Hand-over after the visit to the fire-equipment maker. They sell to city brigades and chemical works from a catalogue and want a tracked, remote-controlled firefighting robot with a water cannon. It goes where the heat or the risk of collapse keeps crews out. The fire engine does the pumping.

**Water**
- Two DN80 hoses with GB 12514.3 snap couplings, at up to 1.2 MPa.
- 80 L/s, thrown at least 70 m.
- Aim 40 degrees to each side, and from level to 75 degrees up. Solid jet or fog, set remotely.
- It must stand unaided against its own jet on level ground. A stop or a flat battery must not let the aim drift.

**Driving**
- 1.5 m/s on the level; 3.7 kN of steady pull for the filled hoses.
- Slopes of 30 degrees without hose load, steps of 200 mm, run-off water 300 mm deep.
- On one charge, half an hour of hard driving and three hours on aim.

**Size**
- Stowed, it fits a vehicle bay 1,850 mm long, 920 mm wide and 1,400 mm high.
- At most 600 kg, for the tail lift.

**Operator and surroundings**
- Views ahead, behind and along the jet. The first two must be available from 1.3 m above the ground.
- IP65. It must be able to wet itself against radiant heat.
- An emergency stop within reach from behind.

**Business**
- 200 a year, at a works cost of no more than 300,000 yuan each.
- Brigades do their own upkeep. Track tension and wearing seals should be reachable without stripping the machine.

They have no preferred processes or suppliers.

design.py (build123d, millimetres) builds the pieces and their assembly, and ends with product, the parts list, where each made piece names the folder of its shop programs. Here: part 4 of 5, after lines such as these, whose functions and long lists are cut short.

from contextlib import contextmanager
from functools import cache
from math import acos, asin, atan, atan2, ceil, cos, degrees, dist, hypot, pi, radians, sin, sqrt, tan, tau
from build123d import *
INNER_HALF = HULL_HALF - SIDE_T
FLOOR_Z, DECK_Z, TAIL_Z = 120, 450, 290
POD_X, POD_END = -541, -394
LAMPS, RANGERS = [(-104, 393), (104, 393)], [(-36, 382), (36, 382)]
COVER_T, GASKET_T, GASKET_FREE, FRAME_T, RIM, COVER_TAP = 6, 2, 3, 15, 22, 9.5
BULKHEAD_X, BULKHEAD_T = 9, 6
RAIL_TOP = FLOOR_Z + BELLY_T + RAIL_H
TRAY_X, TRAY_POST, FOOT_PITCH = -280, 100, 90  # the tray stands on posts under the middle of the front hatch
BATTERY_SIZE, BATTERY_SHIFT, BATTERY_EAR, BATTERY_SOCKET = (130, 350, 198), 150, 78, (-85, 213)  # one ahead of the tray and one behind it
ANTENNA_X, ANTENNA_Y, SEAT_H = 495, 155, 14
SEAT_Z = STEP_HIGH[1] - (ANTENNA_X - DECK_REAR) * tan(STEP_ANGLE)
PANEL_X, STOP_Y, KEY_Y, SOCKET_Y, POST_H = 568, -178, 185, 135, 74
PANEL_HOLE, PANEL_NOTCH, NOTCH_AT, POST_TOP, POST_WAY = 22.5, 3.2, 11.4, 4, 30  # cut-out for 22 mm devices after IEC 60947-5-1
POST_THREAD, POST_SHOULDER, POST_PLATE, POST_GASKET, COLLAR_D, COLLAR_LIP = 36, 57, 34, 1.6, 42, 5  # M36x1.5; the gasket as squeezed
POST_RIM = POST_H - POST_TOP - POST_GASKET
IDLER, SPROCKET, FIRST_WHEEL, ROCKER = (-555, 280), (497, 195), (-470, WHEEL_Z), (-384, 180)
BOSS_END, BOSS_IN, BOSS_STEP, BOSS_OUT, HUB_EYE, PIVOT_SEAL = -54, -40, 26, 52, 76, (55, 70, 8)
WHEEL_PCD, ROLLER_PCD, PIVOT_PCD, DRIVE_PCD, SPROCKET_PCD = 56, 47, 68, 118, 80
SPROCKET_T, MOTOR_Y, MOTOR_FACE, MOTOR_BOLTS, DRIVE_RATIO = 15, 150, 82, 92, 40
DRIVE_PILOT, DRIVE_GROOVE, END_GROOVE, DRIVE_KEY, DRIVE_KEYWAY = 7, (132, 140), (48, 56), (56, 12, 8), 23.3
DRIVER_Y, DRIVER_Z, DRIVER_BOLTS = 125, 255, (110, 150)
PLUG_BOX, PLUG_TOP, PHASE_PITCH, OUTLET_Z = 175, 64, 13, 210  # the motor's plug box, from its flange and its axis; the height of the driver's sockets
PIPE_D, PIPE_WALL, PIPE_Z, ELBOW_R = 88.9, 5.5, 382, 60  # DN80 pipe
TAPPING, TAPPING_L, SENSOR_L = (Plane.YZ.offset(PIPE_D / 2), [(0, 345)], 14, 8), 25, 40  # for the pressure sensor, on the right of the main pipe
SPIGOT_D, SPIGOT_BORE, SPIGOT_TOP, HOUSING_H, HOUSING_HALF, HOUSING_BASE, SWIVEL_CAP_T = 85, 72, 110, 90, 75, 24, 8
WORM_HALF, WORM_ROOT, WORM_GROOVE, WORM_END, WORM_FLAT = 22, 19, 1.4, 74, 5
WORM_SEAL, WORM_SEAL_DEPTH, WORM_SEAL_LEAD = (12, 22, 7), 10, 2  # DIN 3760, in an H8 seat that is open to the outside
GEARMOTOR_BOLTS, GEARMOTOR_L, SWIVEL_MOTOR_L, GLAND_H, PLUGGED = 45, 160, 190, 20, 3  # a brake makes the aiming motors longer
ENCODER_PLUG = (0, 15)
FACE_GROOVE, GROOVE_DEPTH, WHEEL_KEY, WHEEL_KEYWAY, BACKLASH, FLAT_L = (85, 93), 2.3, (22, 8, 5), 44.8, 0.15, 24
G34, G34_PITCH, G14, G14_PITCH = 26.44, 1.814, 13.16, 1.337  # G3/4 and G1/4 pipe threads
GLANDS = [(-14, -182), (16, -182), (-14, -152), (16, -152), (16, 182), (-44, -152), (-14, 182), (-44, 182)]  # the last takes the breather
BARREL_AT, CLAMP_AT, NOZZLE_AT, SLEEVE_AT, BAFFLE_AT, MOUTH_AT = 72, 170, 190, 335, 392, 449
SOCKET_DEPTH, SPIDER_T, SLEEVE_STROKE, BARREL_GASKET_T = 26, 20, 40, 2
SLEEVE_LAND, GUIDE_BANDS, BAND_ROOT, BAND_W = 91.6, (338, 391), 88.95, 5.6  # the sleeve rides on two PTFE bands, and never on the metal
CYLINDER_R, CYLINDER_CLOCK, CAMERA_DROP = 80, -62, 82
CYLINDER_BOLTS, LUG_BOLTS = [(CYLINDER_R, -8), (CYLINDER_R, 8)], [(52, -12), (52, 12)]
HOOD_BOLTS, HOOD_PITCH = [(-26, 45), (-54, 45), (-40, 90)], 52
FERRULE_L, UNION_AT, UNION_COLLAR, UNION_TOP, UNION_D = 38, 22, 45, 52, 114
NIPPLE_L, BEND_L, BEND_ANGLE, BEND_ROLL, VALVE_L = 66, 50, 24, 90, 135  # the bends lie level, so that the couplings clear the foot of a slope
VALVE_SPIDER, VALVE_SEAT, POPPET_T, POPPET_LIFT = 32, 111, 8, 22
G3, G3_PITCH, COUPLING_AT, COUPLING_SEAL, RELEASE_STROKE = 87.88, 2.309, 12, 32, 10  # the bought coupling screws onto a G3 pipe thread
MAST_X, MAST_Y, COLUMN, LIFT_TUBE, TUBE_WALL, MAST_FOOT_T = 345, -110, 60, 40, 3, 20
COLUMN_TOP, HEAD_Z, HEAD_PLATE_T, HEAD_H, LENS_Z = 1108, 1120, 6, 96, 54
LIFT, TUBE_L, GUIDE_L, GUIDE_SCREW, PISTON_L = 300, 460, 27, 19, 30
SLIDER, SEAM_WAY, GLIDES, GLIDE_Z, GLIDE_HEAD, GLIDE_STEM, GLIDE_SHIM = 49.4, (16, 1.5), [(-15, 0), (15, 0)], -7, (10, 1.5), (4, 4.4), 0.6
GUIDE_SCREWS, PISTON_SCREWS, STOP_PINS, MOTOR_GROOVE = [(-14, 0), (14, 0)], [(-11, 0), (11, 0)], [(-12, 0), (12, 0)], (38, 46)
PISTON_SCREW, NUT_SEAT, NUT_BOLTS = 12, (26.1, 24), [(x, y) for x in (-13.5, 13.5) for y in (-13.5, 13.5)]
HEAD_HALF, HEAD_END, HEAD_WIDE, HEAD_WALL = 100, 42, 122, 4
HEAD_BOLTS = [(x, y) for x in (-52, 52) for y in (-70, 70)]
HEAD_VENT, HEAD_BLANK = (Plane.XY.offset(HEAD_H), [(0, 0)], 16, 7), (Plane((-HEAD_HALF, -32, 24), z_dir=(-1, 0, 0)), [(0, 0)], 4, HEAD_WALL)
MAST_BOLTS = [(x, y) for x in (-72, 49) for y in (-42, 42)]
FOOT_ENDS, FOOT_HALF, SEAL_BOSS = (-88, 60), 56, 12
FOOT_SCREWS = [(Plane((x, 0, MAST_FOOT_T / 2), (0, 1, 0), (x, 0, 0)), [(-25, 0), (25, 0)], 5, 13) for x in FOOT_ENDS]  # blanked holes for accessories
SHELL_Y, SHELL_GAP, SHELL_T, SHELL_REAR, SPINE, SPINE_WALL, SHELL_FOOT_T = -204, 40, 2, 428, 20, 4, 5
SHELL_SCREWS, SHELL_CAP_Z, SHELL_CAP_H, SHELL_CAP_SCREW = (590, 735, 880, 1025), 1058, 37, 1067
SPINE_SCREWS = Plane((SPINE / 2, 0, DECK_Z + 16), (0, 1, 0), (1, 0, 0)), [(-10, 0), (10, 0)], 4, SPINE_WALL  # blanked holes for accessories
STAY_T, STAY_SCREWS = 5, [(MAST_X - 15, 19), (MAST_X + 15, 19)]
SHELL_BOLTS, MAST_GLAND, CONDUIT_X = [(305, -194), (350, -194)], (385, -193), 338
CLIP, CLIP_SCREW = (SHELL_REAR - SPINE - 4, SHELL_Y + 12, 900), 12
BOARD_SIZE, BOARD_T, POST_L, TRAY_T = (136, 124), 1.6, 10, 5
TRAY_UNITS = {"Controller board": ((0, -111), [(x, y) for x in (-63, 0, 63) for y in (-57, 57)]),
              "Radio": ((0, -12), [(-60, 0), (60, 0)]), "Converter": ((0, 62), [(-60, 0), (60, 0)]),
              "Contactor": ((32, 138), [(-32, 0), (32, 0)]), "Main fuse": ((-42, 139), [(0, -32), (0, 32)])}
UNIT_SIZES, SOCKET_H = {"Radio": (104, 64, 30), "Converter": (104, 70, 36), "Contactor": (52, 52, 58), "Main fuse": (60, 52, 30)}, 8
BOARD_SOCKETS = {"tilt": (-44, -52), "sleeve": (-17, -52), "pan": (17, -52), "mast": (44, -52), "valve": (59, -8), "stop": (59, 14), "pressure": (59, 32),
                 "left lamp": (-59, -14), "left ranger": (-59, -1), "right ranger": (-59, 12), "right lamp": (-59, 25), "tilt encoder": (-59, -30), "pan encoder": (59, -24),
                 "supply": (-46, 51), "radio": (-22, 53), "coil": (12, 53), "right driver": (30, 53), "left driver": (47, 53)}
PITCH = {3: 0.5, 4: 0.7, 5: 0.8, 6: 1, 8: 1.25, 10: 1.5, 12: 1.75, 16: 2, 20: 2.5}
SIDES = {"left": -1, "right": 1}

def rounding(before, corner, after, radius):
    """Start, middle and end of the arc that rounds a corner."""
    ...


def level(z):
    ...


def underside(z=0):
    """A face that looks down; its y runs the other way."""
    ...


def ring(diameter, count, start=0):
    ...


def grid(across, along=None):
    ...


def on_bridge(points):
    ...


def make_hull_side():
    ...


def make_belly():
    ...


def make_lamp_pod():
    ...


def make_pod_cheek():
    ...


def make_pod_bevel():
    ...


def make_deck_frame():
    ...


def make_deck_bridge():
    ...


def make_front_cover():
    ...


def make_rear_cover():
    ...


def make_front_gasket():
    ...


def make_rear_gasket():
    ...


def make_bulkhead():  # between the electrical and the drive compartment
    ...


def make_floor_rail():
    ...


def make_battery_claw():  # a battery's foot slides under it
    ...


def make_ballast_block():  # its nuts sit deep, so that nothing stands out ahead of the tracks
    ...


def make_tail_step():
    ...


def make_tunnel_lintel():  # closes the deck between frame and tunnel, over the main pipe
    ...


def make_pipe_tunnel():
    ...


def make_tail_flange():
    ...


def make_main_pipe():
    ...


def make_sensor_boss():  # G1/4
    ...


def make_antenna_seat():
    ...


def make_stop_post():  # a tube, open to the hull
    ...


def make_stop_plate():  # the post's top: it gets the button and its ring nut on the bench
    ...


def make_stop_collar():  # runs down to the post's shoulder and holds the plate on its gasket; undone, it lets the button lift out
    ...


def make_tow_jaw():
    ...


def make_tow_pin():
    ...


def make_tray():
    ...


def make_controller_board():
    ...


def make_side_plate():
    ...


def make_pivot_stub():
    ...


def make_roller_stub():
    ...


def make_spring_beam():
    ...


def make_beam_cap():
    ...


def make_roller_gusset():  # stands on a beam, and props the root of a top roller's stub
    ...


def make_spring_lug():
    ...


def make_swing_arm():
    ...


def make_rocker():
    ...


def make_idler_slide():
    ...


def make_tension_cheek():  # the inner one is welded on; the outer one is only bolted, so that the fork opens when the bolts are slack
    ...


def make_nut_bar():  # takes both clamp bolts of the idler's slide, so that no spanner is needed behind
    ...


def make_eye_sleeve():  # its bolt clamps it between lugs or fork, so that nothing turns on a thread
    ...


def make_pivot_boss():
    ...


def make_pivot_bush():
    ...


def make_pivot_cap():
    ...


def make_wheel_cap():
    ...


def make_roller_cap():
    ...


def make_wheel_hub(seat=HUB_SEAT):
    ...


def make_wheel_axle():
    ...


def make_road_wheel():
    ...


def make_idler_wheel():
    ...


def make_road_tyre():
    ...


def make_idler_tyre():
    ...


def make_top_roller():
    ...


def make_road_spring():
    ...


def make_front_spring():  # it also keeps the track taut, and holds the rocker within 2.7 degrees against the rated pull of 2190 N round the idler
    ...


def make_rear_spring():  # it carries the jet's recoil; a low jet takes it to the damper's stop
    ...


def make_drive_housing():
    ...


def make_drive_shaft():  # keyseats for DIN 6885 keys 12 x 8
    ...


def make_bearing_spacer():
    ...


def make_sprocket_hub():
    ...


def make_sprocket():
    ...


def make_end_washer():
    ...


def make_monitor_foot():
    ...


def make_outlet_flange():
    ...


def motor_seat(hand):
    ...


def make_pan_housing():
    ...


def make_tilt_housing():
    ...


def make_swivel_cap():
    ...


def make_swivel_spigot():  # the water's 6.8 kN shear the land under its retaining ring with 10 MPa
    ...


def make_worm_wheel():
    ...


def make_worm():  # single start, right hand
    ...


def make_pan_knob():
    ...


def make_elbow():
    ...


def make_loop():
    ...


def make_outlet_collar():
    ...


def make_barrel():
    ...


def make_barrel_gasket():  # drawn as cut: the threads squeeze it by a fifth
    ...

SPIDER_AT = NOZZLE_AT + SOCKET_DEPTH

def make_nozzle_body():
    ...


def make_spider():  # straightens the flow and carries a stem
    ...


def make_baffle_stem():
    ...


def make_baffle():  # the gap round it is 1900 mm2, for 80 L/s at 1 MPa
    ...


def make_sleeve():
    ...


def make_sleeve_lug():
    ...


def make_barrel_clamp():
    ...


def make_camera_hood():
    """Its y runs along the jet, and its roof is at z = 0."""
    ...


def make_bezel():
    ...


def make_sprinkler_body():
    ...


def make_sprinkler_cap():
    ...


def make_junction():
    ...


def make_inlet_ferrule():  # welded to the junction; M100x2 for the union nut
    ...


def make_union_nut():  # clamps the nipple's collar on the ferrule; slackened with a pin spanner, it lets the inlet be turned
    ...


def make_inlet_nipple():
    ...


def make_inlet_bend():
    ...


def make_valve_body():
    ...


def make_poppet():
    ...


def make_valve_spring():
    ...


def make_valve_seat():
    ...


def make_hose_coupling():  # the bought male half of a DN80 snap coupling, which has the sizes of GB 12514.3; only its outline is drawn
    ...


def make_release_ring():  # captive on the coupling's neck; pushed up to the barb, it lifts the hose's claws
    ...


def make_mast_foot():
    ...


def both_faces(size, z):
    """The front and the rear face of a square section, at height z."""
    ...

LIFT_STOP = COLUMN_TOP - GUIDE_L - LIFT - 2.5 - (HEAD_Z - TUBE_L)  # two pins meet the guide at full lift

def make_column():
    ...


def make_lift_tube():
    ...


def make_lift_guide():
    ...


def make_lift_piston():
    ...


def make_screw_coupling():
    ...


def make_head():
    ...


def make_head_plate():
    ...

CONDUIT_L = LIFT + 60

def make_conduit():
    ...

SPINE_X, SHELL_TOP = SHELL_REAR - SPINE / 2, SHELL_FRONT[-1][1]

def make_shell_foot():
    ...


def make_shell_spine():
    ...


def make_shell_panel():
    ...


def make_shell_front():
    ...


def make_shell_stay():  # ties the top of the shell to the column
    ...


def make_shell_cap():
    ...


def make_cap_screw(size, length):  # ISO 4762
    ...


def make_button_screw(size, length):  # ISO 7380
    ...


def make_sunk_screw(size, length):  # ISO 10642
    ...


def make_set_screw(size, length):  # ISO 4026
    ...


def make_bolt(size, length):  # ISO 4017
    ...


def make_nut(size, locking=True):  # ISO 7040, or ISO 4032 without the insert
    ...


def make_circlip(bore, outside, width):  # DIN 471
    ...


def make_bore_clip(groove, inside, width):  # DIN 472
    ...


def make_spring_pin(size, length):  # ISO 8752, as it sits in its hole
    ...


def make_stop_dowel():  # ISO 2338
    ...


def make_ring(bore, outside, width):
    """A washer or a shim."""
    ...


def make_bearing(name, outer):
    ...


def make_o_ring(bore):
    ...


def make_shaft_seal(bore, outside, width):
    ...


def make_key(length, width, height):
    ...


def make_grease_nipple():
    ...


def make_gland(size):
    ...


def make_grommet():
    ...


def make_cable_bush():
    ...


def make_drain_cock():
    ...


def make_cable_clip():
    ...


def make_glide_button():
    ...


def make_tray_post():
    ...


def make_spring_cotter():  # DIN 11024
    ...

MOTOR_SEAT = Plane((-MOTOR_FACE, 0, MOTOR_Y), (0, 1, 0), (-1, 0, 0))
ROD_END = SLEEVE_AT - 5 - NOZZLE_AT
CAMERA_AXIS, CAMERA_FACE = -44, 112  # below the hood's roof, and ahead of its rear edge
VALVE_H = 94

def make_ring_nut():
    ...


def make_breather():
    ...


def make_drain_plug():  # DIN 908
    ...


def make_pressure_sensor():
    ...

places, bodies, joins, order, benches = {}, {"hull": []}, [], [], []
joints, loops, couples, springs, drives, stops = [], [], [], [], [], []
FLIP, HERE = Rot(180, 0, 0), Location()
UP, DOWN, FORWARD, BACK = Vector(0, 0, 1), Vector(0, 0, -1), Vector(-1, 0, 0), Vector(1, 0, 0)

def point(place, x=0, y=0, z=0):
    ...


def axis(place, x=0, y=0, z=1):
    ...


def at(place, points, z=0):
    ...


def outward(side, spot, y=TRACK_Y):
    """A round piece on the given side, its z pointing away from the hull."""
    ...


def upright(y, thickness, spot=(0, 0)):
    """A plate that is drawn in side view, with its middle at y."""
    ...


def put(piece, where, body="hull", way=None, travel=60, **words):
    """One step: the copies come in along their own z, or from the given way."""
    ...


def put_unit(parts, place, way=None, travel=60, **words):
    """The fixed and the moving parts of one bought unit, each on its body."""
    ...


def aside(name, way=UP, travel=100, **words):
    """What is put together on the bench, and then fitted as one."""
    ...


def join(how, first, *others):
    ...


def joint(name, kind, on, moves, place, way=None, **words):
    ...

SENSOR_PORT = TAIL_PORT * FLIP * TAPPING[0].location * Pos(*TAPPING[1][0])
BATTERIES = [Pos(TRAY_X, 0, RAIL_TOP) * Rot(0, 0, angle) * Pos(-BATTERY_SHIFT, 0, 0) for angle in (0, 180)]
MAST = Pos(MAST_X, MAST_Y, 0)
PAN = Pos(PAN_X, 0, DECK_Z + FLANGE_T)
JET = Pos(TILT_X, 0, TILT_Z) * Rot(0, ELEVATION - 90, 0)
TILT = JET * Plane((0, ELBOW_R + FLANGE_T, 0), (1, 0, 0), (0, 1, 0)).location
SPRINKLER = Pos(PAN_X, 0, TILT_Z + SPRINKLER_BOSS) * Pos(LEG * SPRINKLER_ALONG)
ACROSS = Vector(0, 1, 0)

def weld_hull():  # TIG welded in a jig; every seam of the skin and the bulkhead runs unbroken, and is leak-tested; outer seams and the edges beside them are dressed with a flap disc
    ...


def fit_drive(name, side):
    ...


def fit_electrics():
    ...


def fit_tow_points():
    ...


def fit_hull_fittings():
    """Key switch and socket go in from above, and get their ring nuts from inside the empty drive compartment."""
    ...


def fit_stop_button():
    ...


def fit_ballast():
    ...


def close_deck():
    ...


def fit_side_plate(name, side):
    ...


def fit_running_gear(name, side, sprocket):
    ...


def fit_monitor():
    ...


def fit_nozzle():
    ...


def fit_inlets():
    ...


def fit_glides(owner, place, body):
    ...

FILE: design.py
def fit_mast():
    with aside("mast shell frame"):
        foot = put("Shell foot", Pos(0, 0, DECK_Z))
        join("weld", foot, put("Shell spine", Pos(SPINE_X, SHELL_Y, 0)))
        clip = Pos(SPINE_X, SHELL_Y, 0) * both_faces(SPINE, CLIP[2])[0].location
        put("Cable clip", clip)
        put("Button screw M4x8", clip * Pos(0, 0, 2))
        put("Button screw M4x6", at(Pos(SPINE_X, SHELL_Y, 0) * SPINE_SCREWS[0].location, SPINE_SCREWS[1]))
    put("Cap screw M6x12", at(HERE, SHELL_BOLTS, DECK_Z + 5))
    with aside("mast shell", FORWARD, 170):
        front = put("Shell front", Pos(0, SHELL_Y, 0))
        join("weld", front, *[put("Shell panel", upright(SHELL_Y + k * (SHELL_GAP + SHELL_T) / 2, SHELL_T), way=ACROSS * k) for k in (-1, 1)])
    put("Shell cap", Pos(0, SHELL_Y, SHELL_CAP_Z))
    for k in (-1, 1):
        face = Pos(0, SHELL_Y + k * (SHELL_GAP / 2 + SHELL_T), 0)
        put("Button screw M4x8", [face * outward(k, (SPINE_X, z), 0) for z in SHELL_SCREWS])
        put("Button screw M4x12", face * outward(k, (SPINE_X, SHELL_CAP_SCREW), 5))
    base, tube, head = MAST * Pos(0, 0, DECK_Z), MAST * Pos(0, 0, HEAD_Z - TUBE_L), MAST * Pos(0, 0, HEAD_Z + HEAD_PLATE_T)
    stay = Pos(0, SHELL_Y, SHELL_CAP_Z + SHELL_CAP_H)
    with aside("column", travel=850):
        mast_foot = put("Mast foot", base)
        column = put("Column", base * Pos(0, 0, MAST_FOOT_T))
        join("weld", column, mast_foot, put("Shell stay", stay, way=-ACROSS))
        for bore, _ in (FACE_GROOVE, MOTOR_GROOVE):
            put(f"O-ring {bore}x3", base * Pos(0, 0, 1.15), way=DOWN)
        with aside("lift drive", DOWN, 540):
            unit = put_unit([("Lift motor", "hull"), ("Lift motor shaft", "lift screw")], base * FLIP)
            put("Screw coupling", base * Pos(0, 0, SEAL_BOSS + 3), "lift screw")
            screw = put("Lead screw", base * Pos(0, 0, SEAL_BOSS + 23), "lift screw")
            put("Set screw M6x8", [base * Plane((WORM_FLAT + 8, 0, SEAL_BOSS + z), z_dir=(1, 0, 0)).location for z in (13, 33)], "lift screw")
        put("Cap screw M4x12", at(base * FLIP, grid(GEARMOTOR_BOLTS), 6), travel=180)
    put("Cap screw M6x30", at(base, MAST_BOLTS, MAST_FOOT_T))
    for face, spots, *_ in FOOT_SCREWS:
        put("Button screw M5x12", at(base * face.location, spots))
    put("Button screw M5x12", at(stay, STAY_SCREWS, STAY_T))
    with aside("head", travel=520):
        plate = put("Head plate", MAST * Pos(0, 0, HEAD_Z), "head")
        lift_tube = put("Lift tube", tube, "head", DOWN)
        join("weld", plate, lift_tube, put("Conduit", Pos(CONDUIT_X, SHELL_Y, HEAD_Z - CONDUIT_L), "head", DOWN, 480))
        join("press", plate, put("Cable bush", Pos(CONDUIT_X, SHELL_Y, HEAD_Z + HEAD_PLATE_T), "head"))
        with aside("camera head"):
            put("Head", head, "head")
            put("Breather", head * HEAD_VENT[0].location, "head")
            put("Button screw M4x8", head * HEAD_BLANK[0].location, "head")  # blanks the hole for a microphone
            for lens in (head * face.location for face in both_faces(2 * HEAD_HALF, LENS_Z)):
                put("Head camera", lens * Pos(0, 0, -HEAD_WALL), "head", path=[list(axis(lens) * -20), [0, 0, -100]])
                put("Bezel", lens, "head")
        put("Cap screw M5x16", at(head * FLIP, HEAD_BOLTS, HEAD_PLATE_T), "head", travel=480)
        guide = put("Lift guide", MAST * Pos(0, 0, COLUMN_TOP), way=DOWN, travel=480)
        fit_glides(guide, MAST * Pos(0, 0, COLUMN_TOP), "hull")
        fit_glides(put("Lift piston", tube, "head", DOWN), tube, "head")
        for face in both_faces(LIFT_TUBE, PISTON_SCREW):
            put("Button screw M4x12", at(tube * face.location, PISTON_SCREWS), "head", travel=110)
        stop_pins = put("Stop pin", at(tube * both_faces(0, LIFT_STOP)[1].location, STOP_PINS), "head", travel=140)
        join("press", lift_tube, *stop_pins)
        nut = put("Lead nut", tube * Pos(0, 0, -PISTON_L), "head", DOWN)
        put("Cap screw M4x16", at(tube * FLIP, NUT_BOLTS, PISTON_L + 6), "head")
    for face in both_faces(COLUMN, COLUMN_TOP - GUIDE_SCREW):
        put("Button screw M4x8", at(MAST * face.location, GUIDE_SCREWS))
    put("Antenna", [Pos(ANTENNA_X, s * ANTENNA_Y, SEAT_Z + SEAT_H) for s in (-1, 1)], travel=860)
    joint("mast", "slide", "hull", "head", MAST * Pos(0, 0, COLUMN_TOP), range=[0, LIFT])
    joint("lift screw", "hinge", "hull", "lift screw", base)
    couples.append({"follows": "lift screw", "drive": "mast", "ratio": -90, "between": [screw, nut], "unit": True})
    stops.extend([{"joint": "mast", "at": 0, "between": [plate, guide]}, {"joint": "mast", "at": LIFT, "between": [stop_pins[0], guide]}])
    drives.append({"joint": "mast", "by": unit, "rated": 400, "peak": 600, "speed": 15, "brake": True})  # 0.9 N m on Tr16x4; it has no brake but a screw that locks itself


def lay_out():
    """Every screw without a lock nut gets thread locker; pipe threads, glands and screws that pass through the hull get thread sealant."""
    weld_hull()
    fit_tow_points()
    fit_hull_fittings()
    for name, side in SIDES.items():
        fit_side_plate(name, side)
    sprockets = {name: fit_drive(name, side) for name, side in SIDES.items()}
    fit_electrics()
    for name, side in SIDES.items():
        fit_running_gear(name, side, sprockets[name])
    close_deck()
    fit_stop_button()
    fit_mast()
    fit_monitor()
    fit_nozzle()
    fit_inlets()
    fit_ballast()


def copies(name, piece):
    return [place * piece for place in places[name]]


# ---------------------------------------------------------------- harness

def laid(d, *corners, body="hull"):
    """A run that is tied down: straight from corner to corner, with bends of 3.2 diameters."""
    points = [Vector(*c) for c in corners]
    run = [(points[0], points[1] - points[0])]
    for before, corner, after in zip(points, points[1:], points[2:]):
        start, _, end = rounding(before, corner, after, 3.2 * d)
        run += [(start, corner - before), (end, after - corner)]
    return [[body, list(spot), list(way.normalized())] for spot, way in (*run, (points[-1], points[-1] - points[-2]))]


def hung(body, place, *stations):
    """A free loop through points, each with its direction."""
    return [[body, point(place, *spot), list(axis(place, *way).normalized())] for spot, way in stations]


def plug(unit, x, y, rise):
    """A cable's first two corners: in its socket on the tray, and straight above it."""
    u, v = TRAY_UNITS[unit][0]
    top = POST_L + BOARD_T + 2 * PLUGGED if unit == "Controller board" else UNIT_SIZES[unit][2] + SOCKET_H
    return (TRAY_X + u + x, v + y, RAIL_TOP + TRAY_POST + TRAY_T + top), (TRAY_X + u + x, v + y, rise)


def board_plug(socket, rise):
    return plug("Controller board", *BOARD_SOCKETS[socket], rise)


def gland(number, below):
    x, y = on_bridge(GLANDS)[number]
    return (x, y, below), (x, y, DECK_Z + GLAND_H)


def harness():
    cables = []

    def cable(d, finish, *corners, then=(), body="hull"):
        *run, (end_body, end, way) = *laid(d, *corners, body=body), *then
        cables.append({"d": d, "finish": finish, "through": [*run, [end_body, list(Vector(end) + Vector(way) * PLUGGED), way]]})

    power, signal, braid, driver_top = "orange rubber", "black rubber", "#c4c7c9 plastic", DRIVER_Z + 64
    front, rear = [point(battery, 0, *BATTERY_SOCKET) for battery in BATTERIES]
    cable(13, power, *plug("Main fuse", -16, -11, 404), (*front[:2], 404), front)
    cable(13, power, *plug("Main fuse", -16, 11, 412), (*rear[:2], 412), rear)
    for stud, rise in ((0, 356), (12, 344)):
        cable(9, power, *plug("Main fuse", stud, 11, rise), *plug("Contactor", 12 - stud, 12, rise)[::-1])
    cable(13, power, *plug("Contactor", -10, -12, 370), (-150, -112, 378), (-40, -112, 364), (50, -112, 364), (50, -112, driver_top))
    cable(13, power, *plug("Contactor", 10, -12, 364), (50, 126, 364), (50, 126, driver_top))
    cable(8, power, *plug("Main fuse", 2, -13, 320), *plug("Converter", -40, 10, 320)[::-1])
    cable(8, power, *board_plug("supply", 320), *plug("Converter", -40, -18, 320)[::-1])
    cable(8, power, *plug("Main fuse", 16, -13, 346), (-160, 126, 391), (60, 126, 391), (380, SOCKET_Y, 391), (450, SOCKET_Y, 274), (PANEL_X - 11, SOCKET_Y, 274))
    cable(5, signal, *plug("Converter", -14, 20, 346), (-114, 141, 386), (60, 141, 386), (380, KEY_Y, 380), (450, KEY_Y, 274), (PANEL_X - 11, KEY_Y, 274))
    cable(5, signal, *board_plug("stop", 346), (-108, -126, 393), (80, -126, 393), (220, STOP_Y, 376), (290, STOP_Y, 376), (290, STOP_Y, 290), (340, STOP_Y, 290),
          (340, STOP_Y, 376), (390, STOP_Y, 376), (450, STOP_Y, 268), (PANEL_X, STOP_Y, 268), (PANEL_X, STOP_Y, TAIL_Z + POST_H - 40))  # its bight lets the button lift out to its plug
    sensor = point(SENSOR_PORT, z=TAPPING_L + 1.5 + SENSOR_L)
    cable(5, signal, *board_plug("pressure", 352), (-158, 110, 384), (60, 110, 384), (sensor[0] - 50, 135, 372), (sensor[0], 135, PIPE_Z), sensor)
    cable(5, signal, *board_plug("coil", 332), *plug("Contactor", -19, 3, 332)[::-1])
    cable(5, signal, *board_plug("radio", 305), *plug("Radio", -22, -10, 305)[::-1])
    cable(5, signal, *board_plug("left driver", 346), (-54, -134, 360), (40, -134, 360), (40, -134, driver_top))
    cable(5, signal, *board_plug("right driver", 348), (-208, 108, 368), (40, 108, 368), (40, 108, driver_top))
    cable(5, signal, *plug("Radio", 20, 0, 386), (-36, -113, 386), (170, -113, 386), (280, -ANTENNA_Y, 345), (ANTENNA_X, -ANTENNA_Y, 345), (ANTENNA_X, -ANTENNA_Y, SEAT_Z + 2))
    cable(5, signal, *plug("Radio", 38, 18, 398), (-94, 143, 370), (90, 143, 370), (240, ANTENNA_Y, 345), (ANTENNA_X, ANTENNA_Y, 345), (ANTENNA_X, ANTENNA_Y, SEAT_Z + 2))
    for (name, side), lamp, ranger, rises in zip(SIDES.items(), LAMPS, RANGERS, ((348, 348), (348, 352))):
        outlet, plug_box = BULKHEAD_X + BULKHEAD_T + 58, SPROCKET[0] - MOTOR_FACE - PLUG_BOX
        phases = [(8, power, k * PHASE_PITCH, 12, k * PHASE_PITCH, 104, 305) for k in (-1, 0, 1)]
        feedback = [(6, signal, k * 37, -14, k * 8, 130, 286) for k in (-1, 1)]
        for d, finish, socket_y, plug_x, plug_y, riser, rise in phases + feedback:
            y, end = side * DRIVER_Y + socket_y, (plug_box + plug_x, side * MOTOR_Y + plug_y)
            cable(d, finish, (outlet, y, OUTLET_Z), (riser, y, OUTLET_Z), (riser, y, rise), (*end, rise), (*end, SPROCKET[1] + PLUG_TOP))
        for socket, (y, z), rise in zip((f"{name} lamp", f"{name} ranger"), (lamp, ranger), rises):
            cable(5, signal, *board_plug(socket, rise), (POD_X + 60, y, z), (POD_X + 12, y, z))

    # The mast: its camera cable rolls in a loop inside the shell, and goes up the conduit.
    cable(6, signal, *board_plug("mast", 348), (-62, -142, 372), (150, -142, 372), (280, MAST_Y, 268), (MAST_X, MAST_Y, 268), (MAST_X, MAST_Y, DECK_Z - GEARMOTOR_L))
    lens_z, socket_x = HEAD_Z + HEAD_PLATE_T + LENS_Z, HEAD_HALF - HEAD_WALL - 50
    cable(5, signal, *plug("Radio", 42, -20, 386), (-30, -138, 386), (60, -138, 386), (200, MAST_GLAND[1], 390), (*MAST_GLAND, 390), (*MAST_GLAND, 520),
          (*CLIP[:2], 600), (*CLIP[:2], CLIP[2] + 30), (378, SHELL_Y - 14, CLIP[2] + 30), (378, SHELL_Y - 14, CLIP[2]),
          then=laid(5, (CONDUIT_X, SHELL_Y, HEAD_Z - CONDUIT_L - 50), (CONDUIT_X, SHELL_Y, lens_z), (CONDUIT_X, MAST_Y - 3, lens_z), (MAST_X - socket_x, MAST_Y - 3, lens_z), body="head"))
    cable(5, signal, (MAST_X - socket_x, MAST_Y + 3, lens_z), (MAST_X + socket_x, MAST_Y + 3, lens_z), body="head")

    # The monitor: cables in braided heat sleeves hang free from the deck's glands to their plugs; the points between go with the nearest link
    cable(8, braid, *board_plug("sleeve", 348), *gland(0, 400), then=[
        *hung("loop", HERE, ((-305, -245, 600), (-1, 0.1, 0.1)), ((-435, -170, 614), (-1, 0.8, 0.3))),
        *hung("barrel", JET, ((-166, -125, 305), (0.7, 0.05, 0.7)), ((20, -100, 385), (1, 0.4, 0.25))),
        *hung("barrel", JET * Rot(0, 0, CYLINDER_CLOCK), ((CYLINDER_R, 38, NOZZLE_AT + 160), (0, 0, -1)))])
    cable(8, braid, *plug("Radio", 0, -18, 346), (-158, -156, 400), *gland(1, 398), then=[
        *hung("loop", HERE, ((-300, -238, 609), (-1, 0.1, 0.1)), ((-385, -70, 605), (-0.1, 1, 0.1))),
        *hung("barrel", JET, ((CAMERA_AXIS - CAMERA_DROP, 0, CLAMP_AT + CAMERA_FACE - 104), (0, 0, 1)))])
    cable(8, braid, *board_plug("tilt", 360), *gland(2, 400), then=[
        *hung("loop", HERE, ((-228, -122, 640), (-1, 0.6, 0)), ((-292, -45, 575), (-0.3, 1, -0.6))),
        *hung("barrel", JET, ((-75, 70, 95), (0.6, 0.45, 0.8)), ((8, 108, HOUSING_HALF + SWIVEL_MOTOR_L), (0.1, 0, 1)), ((38, 117, HOUSING_HALF + SWIVEL_MOTOR_L + 31), (1, 0.3, 0))),
        *hung("barrel", TILT * motor_seat(-1).location, ((0, 0, SWIVEL_MOTOR_L), (0, 0, -1)))])
    cable(8, braid, *board_plug("tilt encoder", 406), *gland(5, 410), then=[
        *hung("loop", HERE, ((-232, -110, 624), (-1, 0.6, 0)), ((-282, -45, 562), (-0.3, 1, -0.6))),
        *hung("barrel", JET, ((-80, 86, 95), (0.6, 0.45, 0.8)), ((8, 123, HOUSING_HALF + SWIVEL_MOTOR_L), (0.1, 0, 1)), ((38, 132, HOUSING_HALF + SWIVEL_MOTOR_L + 31), (1, 0.3, 0))),
        *hung("barrel", TILT * motor_seat(-1).location, ((*ENCODER_PLUG, SWIVEL_MOTOR_L), (0, 0, -1)))])
    cable(8, braid, *board_plug("valve", 346), *gland(3, 398),
          then=hung("loop", SPRINKLER, ((68, -160, -118), (0.55, 1, 0.1)), ((124, 0, -100), (0, 1, 0.7)), ((86, 0, 4), (0, 0, 1))))
    cable(8, braid, *board_plug("pan", 350), (-167, 182, 352), *gland(4, 400),
          then=hung("hull", PAN * motor_seat(1).location, ((-58, 0, SWIVEL_MOTOR_L), (0, 0, 1)), ((-29, 0, SWIVEL_MOTOR_L + 29), (1, 0, 0)), ((0, 0, SWIVEL_MOTOR_L), (0, 0, -1))))
    cable(8, braid, *board_plug("pan encoder", 350), (-230, 160, 406), *gland(6, 408),
          then=hung("hull", PAN * motor_seat(1).location * Pos(*ENCODER_PLUG), ((-82, 0, SWIVEL_MOTOR_L), (0, 0, 1)), ((-41, 0, SWIVEL_MOTOR_L + 41), (1, 0, 0)), ((0, 0, SWIVEL_MOTOR_L), (0, 0, -1))))
    return cables


# ---------------------------------------------------------------- parts list

SS, STEEL, ALU, SHEET_ALU = "stainless steel 304", "structural steel S355", "aluminium 6061-T6", "aluminium 5052-H32"
BARE, BLACK, GREY, RED, ZINC, ANODISED = "stainless steel", "#1c1c1e paint", "#3a3b3e paint", "#d8261f paint", "zinc steel", "#1b1b1d anodised aluminium"


def thread(male, size, pitch, start, end):
    """A thread between two points, or between two heights on the piece's axis."""
    start, end = (list(p) if hasattr(p, "__iter__") else [0, 0, p] for p in (start, end))
    return {"male": male, "d": size, "pitch": pitch, "from": start, "to": end}


def taps(plane, points, size, depth):
    return [thread(False, size, PITCH[size], plane.from_local_coords((x, y, 0)), plane.from_local_coords((x, y, -depth))) for x, y in points]


def made(material, finish, *names):
    return {name: {"folder": name.lower().replace(" ", "_"), "material": material, "finish": finish} for name in names}


def bought(label, finish, grams, threads=(), **words):
    return {"bought": label, "finish": finish, "grams": grams, **({"threads": list(threads)} if threads else {}), **words}


def unit_of(label, **parts):
    return {name.replace("_", " "): bought(label, *facts) for name, facts in parts.items()}


SCREWS = {("Cap screw", "ISO4762"): ["3x6", "4x8", "4x12", "4x16", "5x12", "5x16", "5x30", "6x12", "6x16", "6x30", "8x25", "8x35", "10x30"],
          ("Button screw", "ISO7380"): ["4x6", "4x8", "4x10", "4x12", "5x12", "5x16", "5x20"], ("Countersunk screw", "ISO10642"): ["6x16", "8x25"],
          ("Set screw", "ISO4026"): ["6x8", "6x12"], ("Bolt", "ISO4017"): ["8x20", "10x25", "10x45", "10x55", "12x30", "12x35"],
          ("Lock nut", "ISO7040"): ["8", "10", "12", "16"], ("Nut", "ISO4032"): ["10", "12"], ("Washer", "ISO7089"): ["10", "16"]}

PIECES = {
    **made(SS, BARE, "Hull side", "Belly", "Lamp pod", "Pod cheek", "Pod bevel", "Deck frame", "Deck bridge", "Front cover", "Rear cover", "Bulkhead", "Floor rail", "Tail step",
           "Battery claw", "Pipe tunnel", "Main pipe", "Antenna seat", "Stop post", "Tow jaw", "Tow pin", "Monitor foot", "Baffle stem", "End washer", "Sensor boss", "Screw coupling", "Tunnel lintel"),
    **made(SS, BLACK, "Tail flange", "Sleeve lug"),
    **made(SS, RED, "Elbow", "Loop", "Junction", "Pan housing", "Tilt housing", "Swivel cap", "Swivel spigot", "Outlet flange", "Outlet collar", "Inlet ferrule"),
    **made(STEEL, GREY, "Side plate", "Pivot stub", "Roller stub", "Spring beam", "Beam cap", "Spring lug", "Swing arm", "Rocker", "Idler slide", "Tension cheek", "Pivot boss", "Wheel hub", "Roller gusset", "Ballast block"),
    **made(STEEL, ZINC, "Nut bar"),
    **made("steel C45", BLACK, "Drive housing"),
    **made("stainless steel 420", BLACK, "Sprocket hub"),
    **made("steel C45", ZINC, "Wheel axle", "Bearing spacer"),
    **made("alloy steel 42CrMo4", "blackened steel", "Drive shaft"),
    **made("wear steel 450 HB", BLACK, "Sprocket"),
    **made("mild steel S235", BLACK, "Mast foot", "Column", "Shell foot", "Shell spine", "Shell panel", "Shell front", "Shell stay"),
    **made("spring steel", GREY, "Road spring", "Front spring", "Rear spring"),
    **made(SS, BARE, "Valve spring", "Eye sleeve", "Stop plate", "Stop collar"),
    **made("phosphor bronze", "bronze", "Pivot bush"),
    **made("phosphor bronze", "#75583c bronze", "Sprinkler body"),
    **made(ALU, "#6f7073 anodised aluminium", "Road wheel", "Idler wheel", "Top roller"),
    **made(ALU, "#3a3b3e anodised aluminium", "Wheel cap", "Pivot cap", "Roller cap"),
    **made(ALU, ANODISED, "Barrel", "Nozzle body", "Spider", "Baffle", "Sleeve", "Barrel clamp", "Pan knob", "Sprinkler cap", "Inlet nipple", "Inlet bend", "Valve body",
           "Union nut", "Valve seat", "Lift tube", "Conduit", "Shell cap"),
    **made(ALU, "#ecece8 anodised aluminium", "Bezel"),
    **made(SHEET_ALU, ANODISED, "Camera hood", "Head plate"),
    **made(SHEET_ALU, "aluminium", "Tray"),
    **made("aluminium A356", BLACK, "Head"),
    **made("acetal (POM)", "black plastic", "Lift guide", "Lift piston", "Poppet"),
    **made("foam", "black rubber", "Front gasket", "Rear gasket"),
    **made("rubber EPDM", "black rubber", "Barrel gasket"),
    **made("rubber CR", "black rubber", "Road tyre", "Idler tyre"),
    **made("FR4", "green plastic", "Controller board"),
    **{f"{kind} M{size}": {"bought": f"{standard} M{size}", "finish": BARE, "material": SS} for (kind, standard), sizes in SCREWS.items() for size in sizes},
    **{f"O-ring {bore}x3": {"bought": f"ORING {bore}x3", "material": "rubber NBR"} for bore in (38, 48, 75, 80, 85, 87, 96, 132)},
    **unit_of("ball bearing 6204-2RS C3 20 x 47 x 14, sealed and greased for life", Wheel_bearing_inner_ring=("steel", 35), Wheel_bearing_outer_ring=("steel", 75)),
    **unit_of("ball bearing 6003-2RS C3 17 x 35 x 10, sealed and greased for life", Roller_bearing_inner_ring=("steel", 13), Roller_bearing_outer_ring=("steel", 26)),
    **unit_of("angular contact ball bearing 7201 B 12 x 32 x 10", Worm_bearing_inner_ring=("steel", 12), Worm_bearing_outer_ring=("steel", 24)),
    **unit_of("ball bearing 6208-2RS C3 40 x 80 x 18", Drive_bearing_inner_ring=("steel", 120), Drive_bearing_outer_ring=("steel", 250)),
    **unit_of("ball bearing 61917-2RS C3 85 x 120 x 18", Swivel_bearing_inner_ring=("steel", 200), Swivel_bearing_outer_ring=("steel", 350)),
    "Large washer M16": bought("ISO 7093 washer 17 x 50 x 3", BARE, 41),
    "Cover spacer": bought("spacer washer 6.4 x 10 x 2", BARE, 1),
    "Bonded seal M8": bought("bonded sealing washer 8.7 x 14 x 1, stainless with an NBR lip", BARE, 1, material=SS),
    "Bonded seal M12": bought("bonded sealing washer 13.7 x 22 x 1.5, stainless with an NBR lip", BARE, 2, material=SS),
    "Wheel shim": bought("DIN 988 support washer 20 x 28 x 3", BARE, 7),
    "Roller clip": bought("DIN 471 circlip 17 x 1", "blackened steel", 1, flexible=True),
    "Spigot ring": bought("DIN 471 circlip 85 x 3", BARE, 36, flexible=True),
    "Spider clip": bought("DIN 472 circlip 80 x 2.5", BARE, 22, flexible=True, material=SS),
    "Stop pin": bought("ISO 8752 spring pin 5 x 50", BARE, 5),
    "Pin handle": bought("ISO 8752 spring pin 5 x 50", BARE, 5),
    "Spring cotter": bought("DIN 11024 spring cotter clip 3.2", ZINC, 10, material="spring steel", flexible=True),
    "Stop dowel": {"bought": "ISO2338 10x16", "finish": BARE, "material": SS},
    "Worm": bought("worm shaft, module 2, one start, right hand, case-hardened 60 HRC, flanks and 12 mm journals ground", "steel", 255, material="case-hardening steel 16MnCr5"),
    "Worm wheel": bought("throated worm wheel, module 2, 56 teeth, bronze CuSn12Ni, matched to its worm, bored and keyed", "bronze", 735, material="phosphor bronze"),
    "Worm shim": bought("laminated shim ring 26 x 32 x 1, peels in steps of 0.05", BARE, 2),
    "Glide button": bought("push-in glide button 10 x 1.5 with a ribbed stem for a 4 mm hole", "white plastic", 0.3, material="acetal (POM)"),
    "Glide shim": bought("laminated shim ring 4.2 x 10 x 1.2, peels in steps of 0.05", BARE, 0.3),
    "Guide band": bought("PTFE guide tape 5.6 x 1.5, a band cut from the roll", "#5b4a36 plastic", 7, material="PTFE", flexible=True),
    "Pivot seal": bought("double-lip shaft seal 55 x 70 x 8", "black rubber", 20, material="rubber NBR"),
    "Coupling gasket": bought("flat gasket G3, 75 x 87 x 2", "black rubber", 4, material="rubber EPDM"),
    "Post gasket": bought("flat gasket 30 x 34 x 2", "black rubber", 1, material="rubber EPDM"),
    **unit_of("fire hose snap coupling GB 12514.3 DN80 1.6 MPa, male half with release ring, G3 inside",
              Hose_coupling=(ANODISED, 560, [thread(False, G3, G3_PITCH, COUPLING_AT, COUPLING_SEAL)]), Release_ring=(ANODISED, 85)),
    "Drain plug": bought("DIN 908 screw plug G1/4", BARE, 14, [thread(True, G14, G14_PITCH, 0, -12)], material=SS),
    "Breather": bought("membrane vent plug M16x1.5 IP68", BARE, 15, [thread(True, 16, 1.5, 0, -6)]),
    "Tray post": bought("hexagon spacer M6 x 100, male and female", BARE, 112, [thread(True, 6, 1, 0, -10), thread(False, 6, 1, TRAY_POST, TRAY_POST - 14)]),
    "Ring nut": bought("panel ring nut M22x1.5", "nickel", 8, [thread(False, 22, 1.5, 0, 5)]),
    "Pressure sensor": bought("pressure sensor 24 V G1/4, 0 to 25 bar, 4 to 20 mA, IP67", BARE, 60, [thread(True, G14, G14_PITCH, 0, -11)], material=SS),
    "Drive key": bought("DIN 6885 parallel key 12 x 8 x 56", "steel", 40),
    "Wheel key": bought("DIN 6885-3 low parallel key 8 x 5 x 22", "steel", 7),
    "Shaft seal": bought("double-lip shaft seal 55 x 80 x 10", "black rubber", 40, material="rubber NBR"),
    "Worm seal": bought("double-lip shaft seal 12 x 22 x 7", "black rubber", 4, material="rubber NBR"),
    "Grease nipple": bought("DIN 71412 grease nipple M6", BARE, 4, [thread(True, 6, 1, 0, -6)]),
    "Gland M16": bought("cable gland M16x1.5 IP68", "nickel", 20, [thread(True, 16, 1.5, 0, -6)]),
    "Gland M12": bought("cable gland M12x1.5 IP68", "nickel", 13, [thread(True, 12, 1.5, 0, -6)]),
    "Grommet": bought("cable grommet 56 x 64", "black rubber", 12, material="rubber EPDM"),
    "Cable bush": bought("push-in cable grommet 9 x 12", "black rubber", 1, material="rubber EPDM"),
    "Drain cock": bought("drain cock G1/4 25 bar", BARE, 70, [thread(True, G14, G14_PITCH, 0, -9)], material=SS),
    "Cable clip": bought("cable clip for 5 mm", "black plastic", 1),
    "Board post": bought("hexagon spacer M3 x 10, male and female", "brass", 2, [thread(True, 3, 0.5, 0, -5), thread(False, 3, 0.5, POST_L, POST_L - 7)]),
    "Eye bolt": bought("DIN 580 eye bolt M12", BARE, 180, [thread(True, 12, 1.75, 0, -20.5)]),
    "Track": bought("rubber track belt 150 x 72 x 40, flame-retardant, steel cords and cores", "#262626 rubber", 24000, material="rubber CR"),
    **unit_of("coil-over damper 189 mm, stroke 54, eye and fork, with end stops and a split spring seat", Damper_body=(BLACK, 480), Damper_rod=(ZINC, 260)),
    **unit_of("coil-over damper 173 mm, stroke 38, eye and fork, with end stops and a split spring seat", Front_damper_body=(BLACK, 475), Front_damper_rod=(ZINC, 270)),
    "Eye bush": bought("ISO 3547 wrapped bush 15 x 17 x 20, bronze with a PTFE lining, needs no grease", "bronze", 8, material="phosphor bronze"),
    **unit_of("right-angle planetary gearbox 40:1, 400 N m, hollow shaft 40",
              Reducer_case=(GREY, 12500, taps(level(INNER_HALF), ring(DRIVE_PCD, 6), 8, 18) + taps(MOTOR_SEAT, grid(MOTOR_BOLTS), 8, 18)),
              Reducer_output=("steel", 1400), Reducer_input=("steel", 150)),
    **unit_of("brushless motor 48 V 2.4 kW, 7.5 N m to 3000 rpm, 4800 rpm at most, with encoder, thermistor and spring-applied brake", Drive_motor=(BLACK, 7000), Drive_rotor=("steel", 3000)),
    **unit_of("geared DC motor 24 V 60 W 27:1 with spring-applied brake 0.2 N m, hand release lever and battery-free multi-turn absolute encoder (SSI on RS-422, 10 to 30 V), IP67", Swivel_motor=(BLACK, 1650), Swivel_motor_shaft=("steel", 65)),
    **unit_of("geared DC motor 24 V 30 W 13:1 with encoder, IP67", Lift_motor=(BLACK, 1250), Lift_motor_shaft=("steel", 50)),
    **unit_of("lead screw Tr16x4 x 490 with bronze flange nut", Lead_screw=(BARE, 640), Lead_nut=("bronze", 145)),
    **unit_of("linear actuator 24 V 25 W 500 N, stroke 40, with end switches, IP67",
              Sleeve_cylinder=(BLACK, 800, taps(underside(), [(x - CYLINDER_R, y) for x, y in CYLINDER_BOLTS], 5, 12)),
              Cylinder_rod=(BARE, 100, [thread(True, 8, 1.25, ROD_END, ROD_END + 17)])),
    **unit_of("LED lamp 24 V 5 W M24x1.5 IP68", Lamp=(BLACK, 55, [thread(True, 24, 1.5, 0, -16)]), Lamp_lens=("clear", 10)),
    "Lamp nut": bought("panel nut M24x1.5", "nickel", 16, [thread(False, 24, 1.5, 0, 6)]),
    "Range sensor": bought("ultrasonic sensor 24 V M18x1 IP67", GREY, 25, [thread(True, 18, 1, 0, -16)]),
    "Head camera": bought("camera 700 TVL 24 V 3 W M48x1.5 IP67", "black plastic", 180, [thread(True, 48, 1.5, 0, HEAD_WALL + 8)]),
    "Nozzle camera": bought("box camera 700 TVL 24 V 3 W IP68", BLACK, 650, [thread(True, 48, 1.5, 0, 8)] + [
        thread(False, 4, 0.7, (z - CAMERA_AXIS, way * 38, along - CAMERA_FACE), (z - CAMERA_AXIS, way * 29, along - CAMERA_FACE)) for z, along in HOOD_BOLTS for way in (-1, 1)]),
    "Sprinkler valve": bought("solenoid valve G3/4 24 V 15 W 16 bar", BARE, 950, [thread(True, G34, G34_PITCH, 0, -14), thread(False, G34, G34_PITCH, VALVE_H, VALVE_H - 19)], material=SS),
    "Battery": bought("lithium battery 48 V 45 Ah in a sealed steel case IP67, with BMS protection and thermistor", "#2b4a78 paint", 21000),
    "Motor driver": bought("brushless motor driver 48 V 60 A, 120 A peak, CAN, with field weakening and brake output, IP65", "aluminium", 1400),
    "Radio": bought("radio transceiver module 24 V 12 W for commands and three video channels, with current-limited camera supplies and keyed connectors", GREY, 320),
    "Converter": bought("DC-DC converter 48 V to 24 V 480 W, fused, with enable input", "aluminium", 520),
    "Contactor": bought("two-pole contactor 48 V 250 A with precharge, coil 24 V", "black plastic", 380),
    "Main fuse": bought("fuse box 80 V with fuses: 80 A for each battery, 80 A for each driver, 15 A for the converter, 15 A and a blocking diode for the charger", "black plastic", 190),
    "Stop button": bought("emergency stop switch 22 mm, latching, one-piece with a keyed M12 plug, IP67", "#d8261f plastic", 60, [thread(True, 22, 1.5, 0, -14)]),
    "Key switch": bought("key switch 22 mm IP67", BARE, 60, [thread(True, 22, 1.5, 0, -18)]),
    "Charge socket": bought("charging socket 60 V 20 A with cap, IP67", "black plastic", 40, [thread(True, 22, 1.5, 0, -18)]),
    "Antenna": bought("whip antenna on a sprung base M16x1.5", "black plastic", 280, [thread(True, 16, 1.5, 0, -12)]),
}

PLANNED_THREADS = {
    "Outlet collar": [thread(True, 90, 2, BARREL_AT + 4, BARREL_AT + SOCKET_DEPTH - 1.6)],
    "Barrel": [thread(False, 90, 2, BARREL_AT, BARREL_AT + SOCKET_DEPTH - 5), thread(True, 90, 2, NOZZLE_AT + 4, SPIDER_AT - 1.6)],
    "Nozzle body": [thread(False, 90, 2, NOZZLE_AT, SPIDER_AT - 5)],
    "Baffle stem": [thread(True, 12, 1.75, SPIDER_AT - 17, SPIDER_AT + 4), thread(True, 12, 1.75, BAFFLE_AT + 3, BAFFLE_AT + 22)],
    "Baffle": [thread(False, 12, 1.75, 4, 24)],
    "Sprinkler body": [thread(True, G34, G34_PITCH, -16, -3), thread(True, 10, 1.5, 132.5, 144)],
    "Sprinkler cap": [thread(False, 10, 1.5, 3, 14)],
    "Valve body": [thread(False, 100, 2, VALVE_SEAT - 1, VALVE_L - 6)],
    "Valve seat": [thread(True, 100, 2, VALVE_SEAT - VALVE_L, -4), thread(True, G3, G3_PITCH, COUPLING_AT + 4, COUPLING_SEAL)],
    "Inlet ferrule": [thread(True, 100, 2, UNION_AT - 1.5, FERRULE_L)],
    "Union nut": [thread(False, 100, 2, UNION_AT, FERRULE_L)],
    "Bezel": [thread(False, 48, 1.5, 0, 8)],
    "Stop post": [thread(True, POST_THREAD, 1.5, POST_SHOULDER + 3, POST_RIM)],
    "Stop collar": [thread(False, POST_THREAD, 1.5, POST_SHOULDER, POST_H - POST_TOP)],
    "Pivot stub": [thread(True, 16, 2, 32.3, 53)],
    "Wheel axle": [thread(True, 16, 2, -67, -45), thread(True, 16, 2, 45, 67)],
}
for piece_name, planned in PLANNED_THREADS.items():
    PIECES[piece_name]["threads"] = planned

if __name__ == "__main__":
    lay_out()
    assembly = Compound(children=[
        *copies("Hull side", make_hull_side()),  # Hull side
        *copies("Belly", make_belly()),  # Belly
        *copies("Lamp pod", make_lamp_pod()),  # Lamp pod
        *copies("Pod cheek", make_pod_cheek()),  # Pod cheek
        *copies("Pod bevel", make_pod_bevel()),  # Pod bevel
        *copies("Deck frame", make_deck_frame()),  # Deck frame
        *copies("Deck bridge", make_deck_bridge()),  # Deck bridge
        *copies("Front cover", make_front_cover()),  # Front cover
        *copies("Rear cover", make_rear_cover()),  # Rear cover
        *copies("Bulkhead", make_bulkhead()),  # Bulkhead
        *copies("Floor rail", make_floor_rail()),  # Floor rail
        *copies("Tail step", make_tail_step()),  # Tail step
        *copies("Battery claw", make_battery_claw()),  # Battery claw
        *copies("Pipe tunnel", make_pipe_tunnel()),  # Pipe tunnel
        *copies("Tunnel lintel", make_tunnel_lintel()),  # Tunnel lintel
        *copies("Main pipe", make_main_pipe()),  # Main pipe
        *copies("Sensor boss", make_sensor_boss()),  # Sensor boss
        *copies("Antenna seat", make_antenna_seat()),  # Antenna seat
        *copies("Stop post", make_stop_post()),  # Stop post
        *copies("Stop plate", make_stop_plate()),  # Stop plate
        *copies("Stop collar", make_stop_collar()),  # Stop collar
        *copies("Tow jaw", make_tow_jaw()),  # Tow jaw
        *copies("Tow pin", make_tow_pin()),  # Tow pin
        *copies("Monitor foot", make_monitor_foot()),  # Monitor foot
        *copies("Baffle stem", make_baffle_stem()),  # Baffle stem
        *copies("End washer", make_end_washer()),  # End washer
        *copies("Tail flange", make_tail_flange()),  # Tail flange
        *copies("Sleeve lug", make_sleeve_lug()),  # Sleeve lug
        *copies("Elbow", make_elbow()),  # Elbow
        *copies("Loop", make_loop()),  # Loop
        *copies("Junction", make_junction()),  # Junction
        *copies("Inlet ferrule", make_inlet_ferrule()),  # Inlet ferrule
        *copies("Pan housing", make_pan_housing()),  # Pan housing
        *copies("Tilt housing", make_tilt_housing()),  # Tilt housing
        *copies("Swivel cap", make_swivel_cap()),  # Swivel cap
        *copies("Swivel spigot", make_swivel_spigot()),  # Swivel spigot
        *copies("Outlet flange", make_outlet_flange()),  # Outlet flange
        *copies("Outlet collar", make_outlet_collar()),  # Outlet collar
        *copies("Side plate", make_side_plate()),  # Side plate
        *copies("Pivot stub", make_pivot_stub()),  # Pivot stub
        *copies("Roller stub", make_roller_stub()),  # Roller stub
        *copies("Roller gusset", make_roller_gusset()),  # Roller gusset
        *copies("Ballast block", make_ballast_block()),  # Ballast block
        *copies("Spring beam", make_spring_beam()),  # Spring beam
        *copies("Beam cap", make_beam_cap()),  # Beam cap
        *copies("Spring lug", make_spring_lug()),  # Spring lug
        *copies("Swing arm", make_swing_arm()),  # Swing arm
        *copies("Rocker", make_rocker()),  # Rocker
        *copies("Idler slide", make_idler_slide()),  # Idler slide
        *copies("Tension cheek", make_tension_cheek()),  # Tension cheek
        *copies("Nut bar", make_nut_bar()),  # Nut bar
        *copies("Eye sleeve", make_eye_sleeve()),  # Eye sleeve
        *copies("Pivot boss", make_pivot_boss()),  # Pivot boss
        *copies("Wheel hub", make_wheel_hub()),  # Wheel hub
        *copies("Drive housing", make_drive_housing()),  # Drive housing
        *copies("Sprocket hub", make_sprocket_hub()),  # Sprocket hub
        *copies("Wheel axle", make_wheel_axle()),  # Wheel axle
        *copies("Bearing spacer", make_bearing_spacer()),  # Bearing spacer
        *copies("Screw coupling", make_screw_coupling()),  # Screw coupling
        *copies("Drive shaft", make_drive_shaft()),  # Drive shaft
        *copies("Worm", make_worm()),  # Worm
        *copies("Sprocket", make_sprocket()),  # Sprocket
        *copies("Mast foot", make_mast_foot()),  # Mast foot
        *copies("Column", make_column()),  # Column
        *copies("Shell foot", make_shell_foot()),  # Shell foot
        *copies("Shell spine", make_shell_spine()),  # Shell spine
        *copies("Shell panel", make_shell_panel()),  # Shell panel
        *copies("Shell front", make_shell_front()),  # Shell front
        *copies("Shell stay", make_shell_stay()),  # Shell stay
        *copies("Road spring", make_road_spring()),  # Road spring
        *copies("Front spring", make_front_spring()),  # Front spring
        *copies("Rear spring", make_rear_spring()),  # Rear spring
        *copies("Valve spring", make_valve_spring()),  # Valve spring
        *copies("Pivot bush", make_pivot_bush()),  # Pivot bush
        *copies("Worm wheel", make_worm_wheel()),  # Worm wheel
        *copies("Sprinkler body", make_sprinkler_body()),  # Sprinkler body
        *copies("Road wheel", make_road_wheel()),  # Road wheel
        *copies("Idler wheel", make_idler_wheel()),  # Idler wheel
        *copies("Top roller", make_top_roller()),  # Top roller
        *copies("Wheel cap", make_wheel_cap()),  # Wheel cap
        *copies("Pivot cap", make_pivot_cap()),  # Pivot cap
        *copies("Roller cap", make_roller_cap()),  # Roller cap
        *copies("Barrel", make_barrel()),  # Barrel
        *copies("Nozzle body", make_nozzle_body()),  # Nozzle body
        *copies("Spider", make_spider()),  # Spider
        *copies("Baffle", make_baffle()),  # Baffle
        *copies("Sleeve", make_sleeve()),  # Sleeve
        *copies("Barrel clamp", make_barrel_clamp()),  # Barrel clamp
        *copies("Pan knob", make_pan_knob()),  # Pan knob
        *copies("Sprinkler cap", make_sprinkler_cap()),  # Sprinkler cap
        *copies("Inlet nipple", make_inlet_nipple()),  # Inlet nipple
        *copies("Inlet bend", make_inlet_bend()),  # Inlet bend
        *copies("Valve body", make_valve_body()),  # Valve body
        *copies("Union nut", make_union_nut()),  # Union nut
        *copies("Valve seat", make_valve_seat()),  # Valve seat
        *copies("Lift tube", make_lift_tube()),  # Lift tube
        *copies("Conduit", make_conduit()),  # Conduit
        *copies("Shell cap", make_shell_cap()),  # Shell cap
        *copies("Bezel", make_bezel()),  # Bezel
        *copies("Camera hood", make_camera_hood()),  # Camera hood
        *copies("Head plate", make_head_plate()),  # Head plate
        *copies("Tray", make_tray()),  # Tray
        *copies("Head", make_head()),  # Head
        *copies("Lift guide", make_lift_guide()),  # Lift guide
        *copies("Lift piston", make_lift_piston()),  # Lift piston
        *copies("Poppet", make_poppet()),  # Poppet
        *copies("Front gasket", make_front_gasket()),  # Front gasket
        *copies("Rear gasket", make_rear_gasket()),  # Rear gasket
        *copies("Barrel gasket", make_barrel_gasket()),  # Barrel gasket
        *copies("Road tyre", make_road_tyre()),  # Road tyre
        *copies("Idler tyre", make_idler_tyre()),  # Idler tyre
        *copies("Controller board", make_controller_board()),  # Controller board
        *copies("Cap screw M3x6", make_cap_screw(3, 6)),  # Cap screw M3x6
        *copies("Cap screw M4x8", make_cap_screw(4, 8)),  # Cap screw M4x8
        *copies("Cap screw M4x12", make_cap_screw(4, 12)),  # Cap screw M4x12
        *copies("Cap screw M4x16", make_cap_screw(4, 16)),  # Cap screw M4x16
        *copies("Cap screw M5x12", make_cap_screw(5, 12)),  # Cap screw M5x12
        *copies("Cap screw M5x16", make_cap_screw(5, 16)),  # Cap screw M5x16
        *copies("Cap screw M5x30", make_cap_screw(5, 30)),  # Cap screw M5x30
        *copies("Cap screw M6x12", make_cap_screw(6, 12)),  # Cap screw M6x12
        *copies("Cap screw M6x16", make_cap_screw(6, 16)),  # Cap screw M6x16
        *copies("Cap screw M6x30", make_cap_screw(6, 30)),  # Cap screw M6x30
        *copies("Cap screw M8x25", make_cap_screw(8, 25)),  # Cap screw M8x25
        *copies("Cap screw M8x35", make_cap_screw(8, 35)),  # Cap screw M8x35
        *copies("Cap screw M10x30", make_cap_screw(10, 30)),  # Cap screw M10x30
        *copies("Button screw M4x6", make_button_screw(4, 6)),  # Button screw M4x6
        *copies("Button screw M4x8", make_button_screw(4, 8)),  # Button screw M4x8
        *copies("Button screw M4x10", make_button_screw(4, 10)),  # Button screw M4x10
        *copies("Button screw M4x12", make_button_screw(4, 12)),  # Button screw M4x12
        *copies("Button screw M5x12", make_button_screw(5, 12)),  # Button screw M5x12
        *copies("Button screw M5x16", make_button_screw(5, 16)),  # Button screw M5x16
        *copies("Button screw M5x20", make_button_screw(5, 20)),  # Button screw M5x20
        *copies("Countersunk screw M6x16", make_sunk_screw(6, 16)),  # Countersunk screw M6x16
        *copies("Countersunk screw M8x25", make_sunk_screw(8, 25)),  # Countersunk screw M8x25
        *copies("Set screw M6x8", make_set_screw(6, 8)),  # Set screw M6x8
        *copies("Set screw M6x12", make_set_screw(6, 12)),  # Set screw M6x12
        *copies("Bolt M8x20", make_bolt(8, 20)),  # Bolt M8x20
        *copies("Bolt M10x25", make_bolt(10, 25)),  # Bolt M10x25
        *copies("Bolt M10x45", make_bolt(10, 45)),  # Bolt M10x45
        *copies("Bolt M10x55", make_bolt(10, 55)),  # Bolt M10x55
        *copies("Bolt M12x30", make_bolt(12, 30)),  # Bolt M12x30
        *copies("Bolt M12x35", make_bolt(12, 35)),  # Bolt M12x35
        *copies("Lock nut M8", make_nut(8)),  # Lock nut M8
        *copies("Lock nut M10", make_nut(10)),  # Lock nut M10
        *copies("Lock nut M12", make_nut(12)),  # Lock nut M12
        *copies("Lock nut M16", make_nut(16)),  # Lock nut M16
        *copies("Nut M10", make_nut(10, locking=False)),  # Nut M10
        *copies("Nut M12", make_nut(12, locking=False)),  # Nut M12
        *copies("Washer M10", make_ring(10.5, 20, 2)),  # Washer M10
        *copies("Washer M16", make_ring(17, 30, 3)),  # Washer M16
        *copies("O-ring 38x3", make_o_ring(38)),  # O-ring 38x3
        *copies("O-ring 48x3", make_o_ring(48)),  # O-ring 48x3
        *copies("O-ring 75x3", make_o_ring(75)),  # O-ring 75x3
        *copies("O-ring 80x3", make_o_ring(80)),  # O-ring 80x3
        *copies("O-ring 85x3", make_o_ring(85)),  # O-ring 85x3
        *copies("O-ring 87x3", make_o_ring(87)),  # O-ring 87x3
        *copies("O-ring 96x3", make_o_ring(96)),  # O-ring 96x3
        *copies("O-ring 132x3", make_o_ring(132)),  # O-ring 132x3
        *copies("Wheel bearing inner ring", make_bearing("Wheel bearing", outer=False)),  # Wheel bearing inner ring
        *copies("Wheel bearing outer ring", make_bearing("Wheel bearing", outer=True)),  # Wheel bearing outer ring
        *copies("Roller bearing inner ring", make_bearing("Roller bearing", outer=False)),  # Roller bearing inner ring
        *copies("Roller bearing outer ring", make_bearing("Roller bearing", outer=True)),  # Roller bearing outer ring
        *copies("Worm bearing inner ring", make_bearing("Worm bearing", outer=False)),  # Worm bearing inner ring
        *copies("Worm bearing outer ring", make_bearing("Worm bearing", outer=True)),  # Worm bearing outer ring
        *copies("Drive bearing inner ring", make_bearing("Drive bearing", outer=False)),  # Drive bearing inner ring
        *copies("Drive bearing outer ring", make_bearing("Drive bearing", outer=True)),  # Drive bearing outer ring
        *copies("Swivel bearing inner ring", make_bearing("Swivel bearing", outer=False)),  # Swivel bearing inner ring
        *copies("Swivel bearing outer ring", make_bearing("Swivel bearing", outer=True)),  # Swivel bearing outer ring
        *copies("Large washer M16", make_ring(17, 50, 3)),  # Large washer M16
        *copies("Cover spacer", make_ring(6.4, 10, GASKET_T)),  # Cover spacer
        *copies("Bonded seal M8", make_ring(8.7, 14, 1)),  # Bonded seal M8
        *copies("Bonded seal M12", make_ring(13.7, 22, 1.5)),  # Bonded seal M12
        *copies("Wheel shim", make_ring(20.1, 28, 3)),  # Wheel shim
        *copies("Roller clip", make_circlip(16.2, 20.8, 1)),  # Roller clip
        *copies("Spigot ring", make_circlip(81.5, 92, 3)),  # Spigot ring
        *copies("Spider clip", make_bore_clip(83.5, 74, 2.5)),  # Spider clip
        *copies("Stop pin", make_spring_pin(5, 50)),  # Stop pin
        *copies("Pin handle", make_spring_pin(5, 50)),  # Pin handle
        *copies("Spring cotter", make_spring_cotter()),  # Spring cotter
        *copies("Stop dowel", make_stop_dowel()),  # Stop dowel
        *copies("Worm shim", make_ring(26, 31.9, 1)),  # Worm shim
        *copies("Glide button", make_glide_button()),  # Glide button
        *copies("Glide shim", make_ring(4.2, GLIDE_HEAD[0], GLIDE_SHIM)),  # Glide shim
        *copies("Guide band", make_ring(BAND_ROOT, BAND_ROOT + 3, BAND_W - 0.1)),  # Guide band
        *copies("Pivot seal", make_shaft_seal(*PIVOT_SEAL)),  # Pivot seal
        *copies("Coupling gasket", make_ring(75, 87, 2)),  # Coupling gasket
        *copies("Post gasket", make_ring(POST_WAY, POST_PLATE, 2)),  # Post gasket
        *copies("Hose coupling", make_hose_coupling()),  # Hose coupling
        *copies("Release ring", make_release_ring()),  # Release ring
        *copies("Drain plug", make_drain_plug()),  # Drain plug
        *copies("Breather", make_breather()),  # Breather
        *copies("Tray post", make_tray_post()),  # Tray post
        *copies("Ring nut", make_ring_nut()),  # Ring nut
        *copies("Pressure sensor", make_pressure_sensor()),  # Pressure sensor
        *copies("Drive key", make_key(*DRIVE_KEY)),  # Drive key
        *copies("Wheel key", make_key(*WHEEL_KEY)),  # Wheel key
        *copies("Shaft seal", make_shaft_seal(55, 80, 10)),  # Shaft seal
        *copies("Worm seal", make_shaft_seal(*WORM_SEAL)),  # Worm seal
        *copies("Grease nipple", make_grease_nipple()),  # Grease nipple
        *copies("Gland M16", make_gland(16)),  # Gland M16
        *copies("Gland M12", make_gland(12)),  # Gland M12
        *copies("Grommet", make_grommet()),  # Grommet
        *copies("Cable bush", make_cable_bush()),  # Cable bush
        *copies("Drain cock", make_drain_cock()),  # Drain cock
        *copies("Cable clip", make_cable_clip()),  # Cable clip
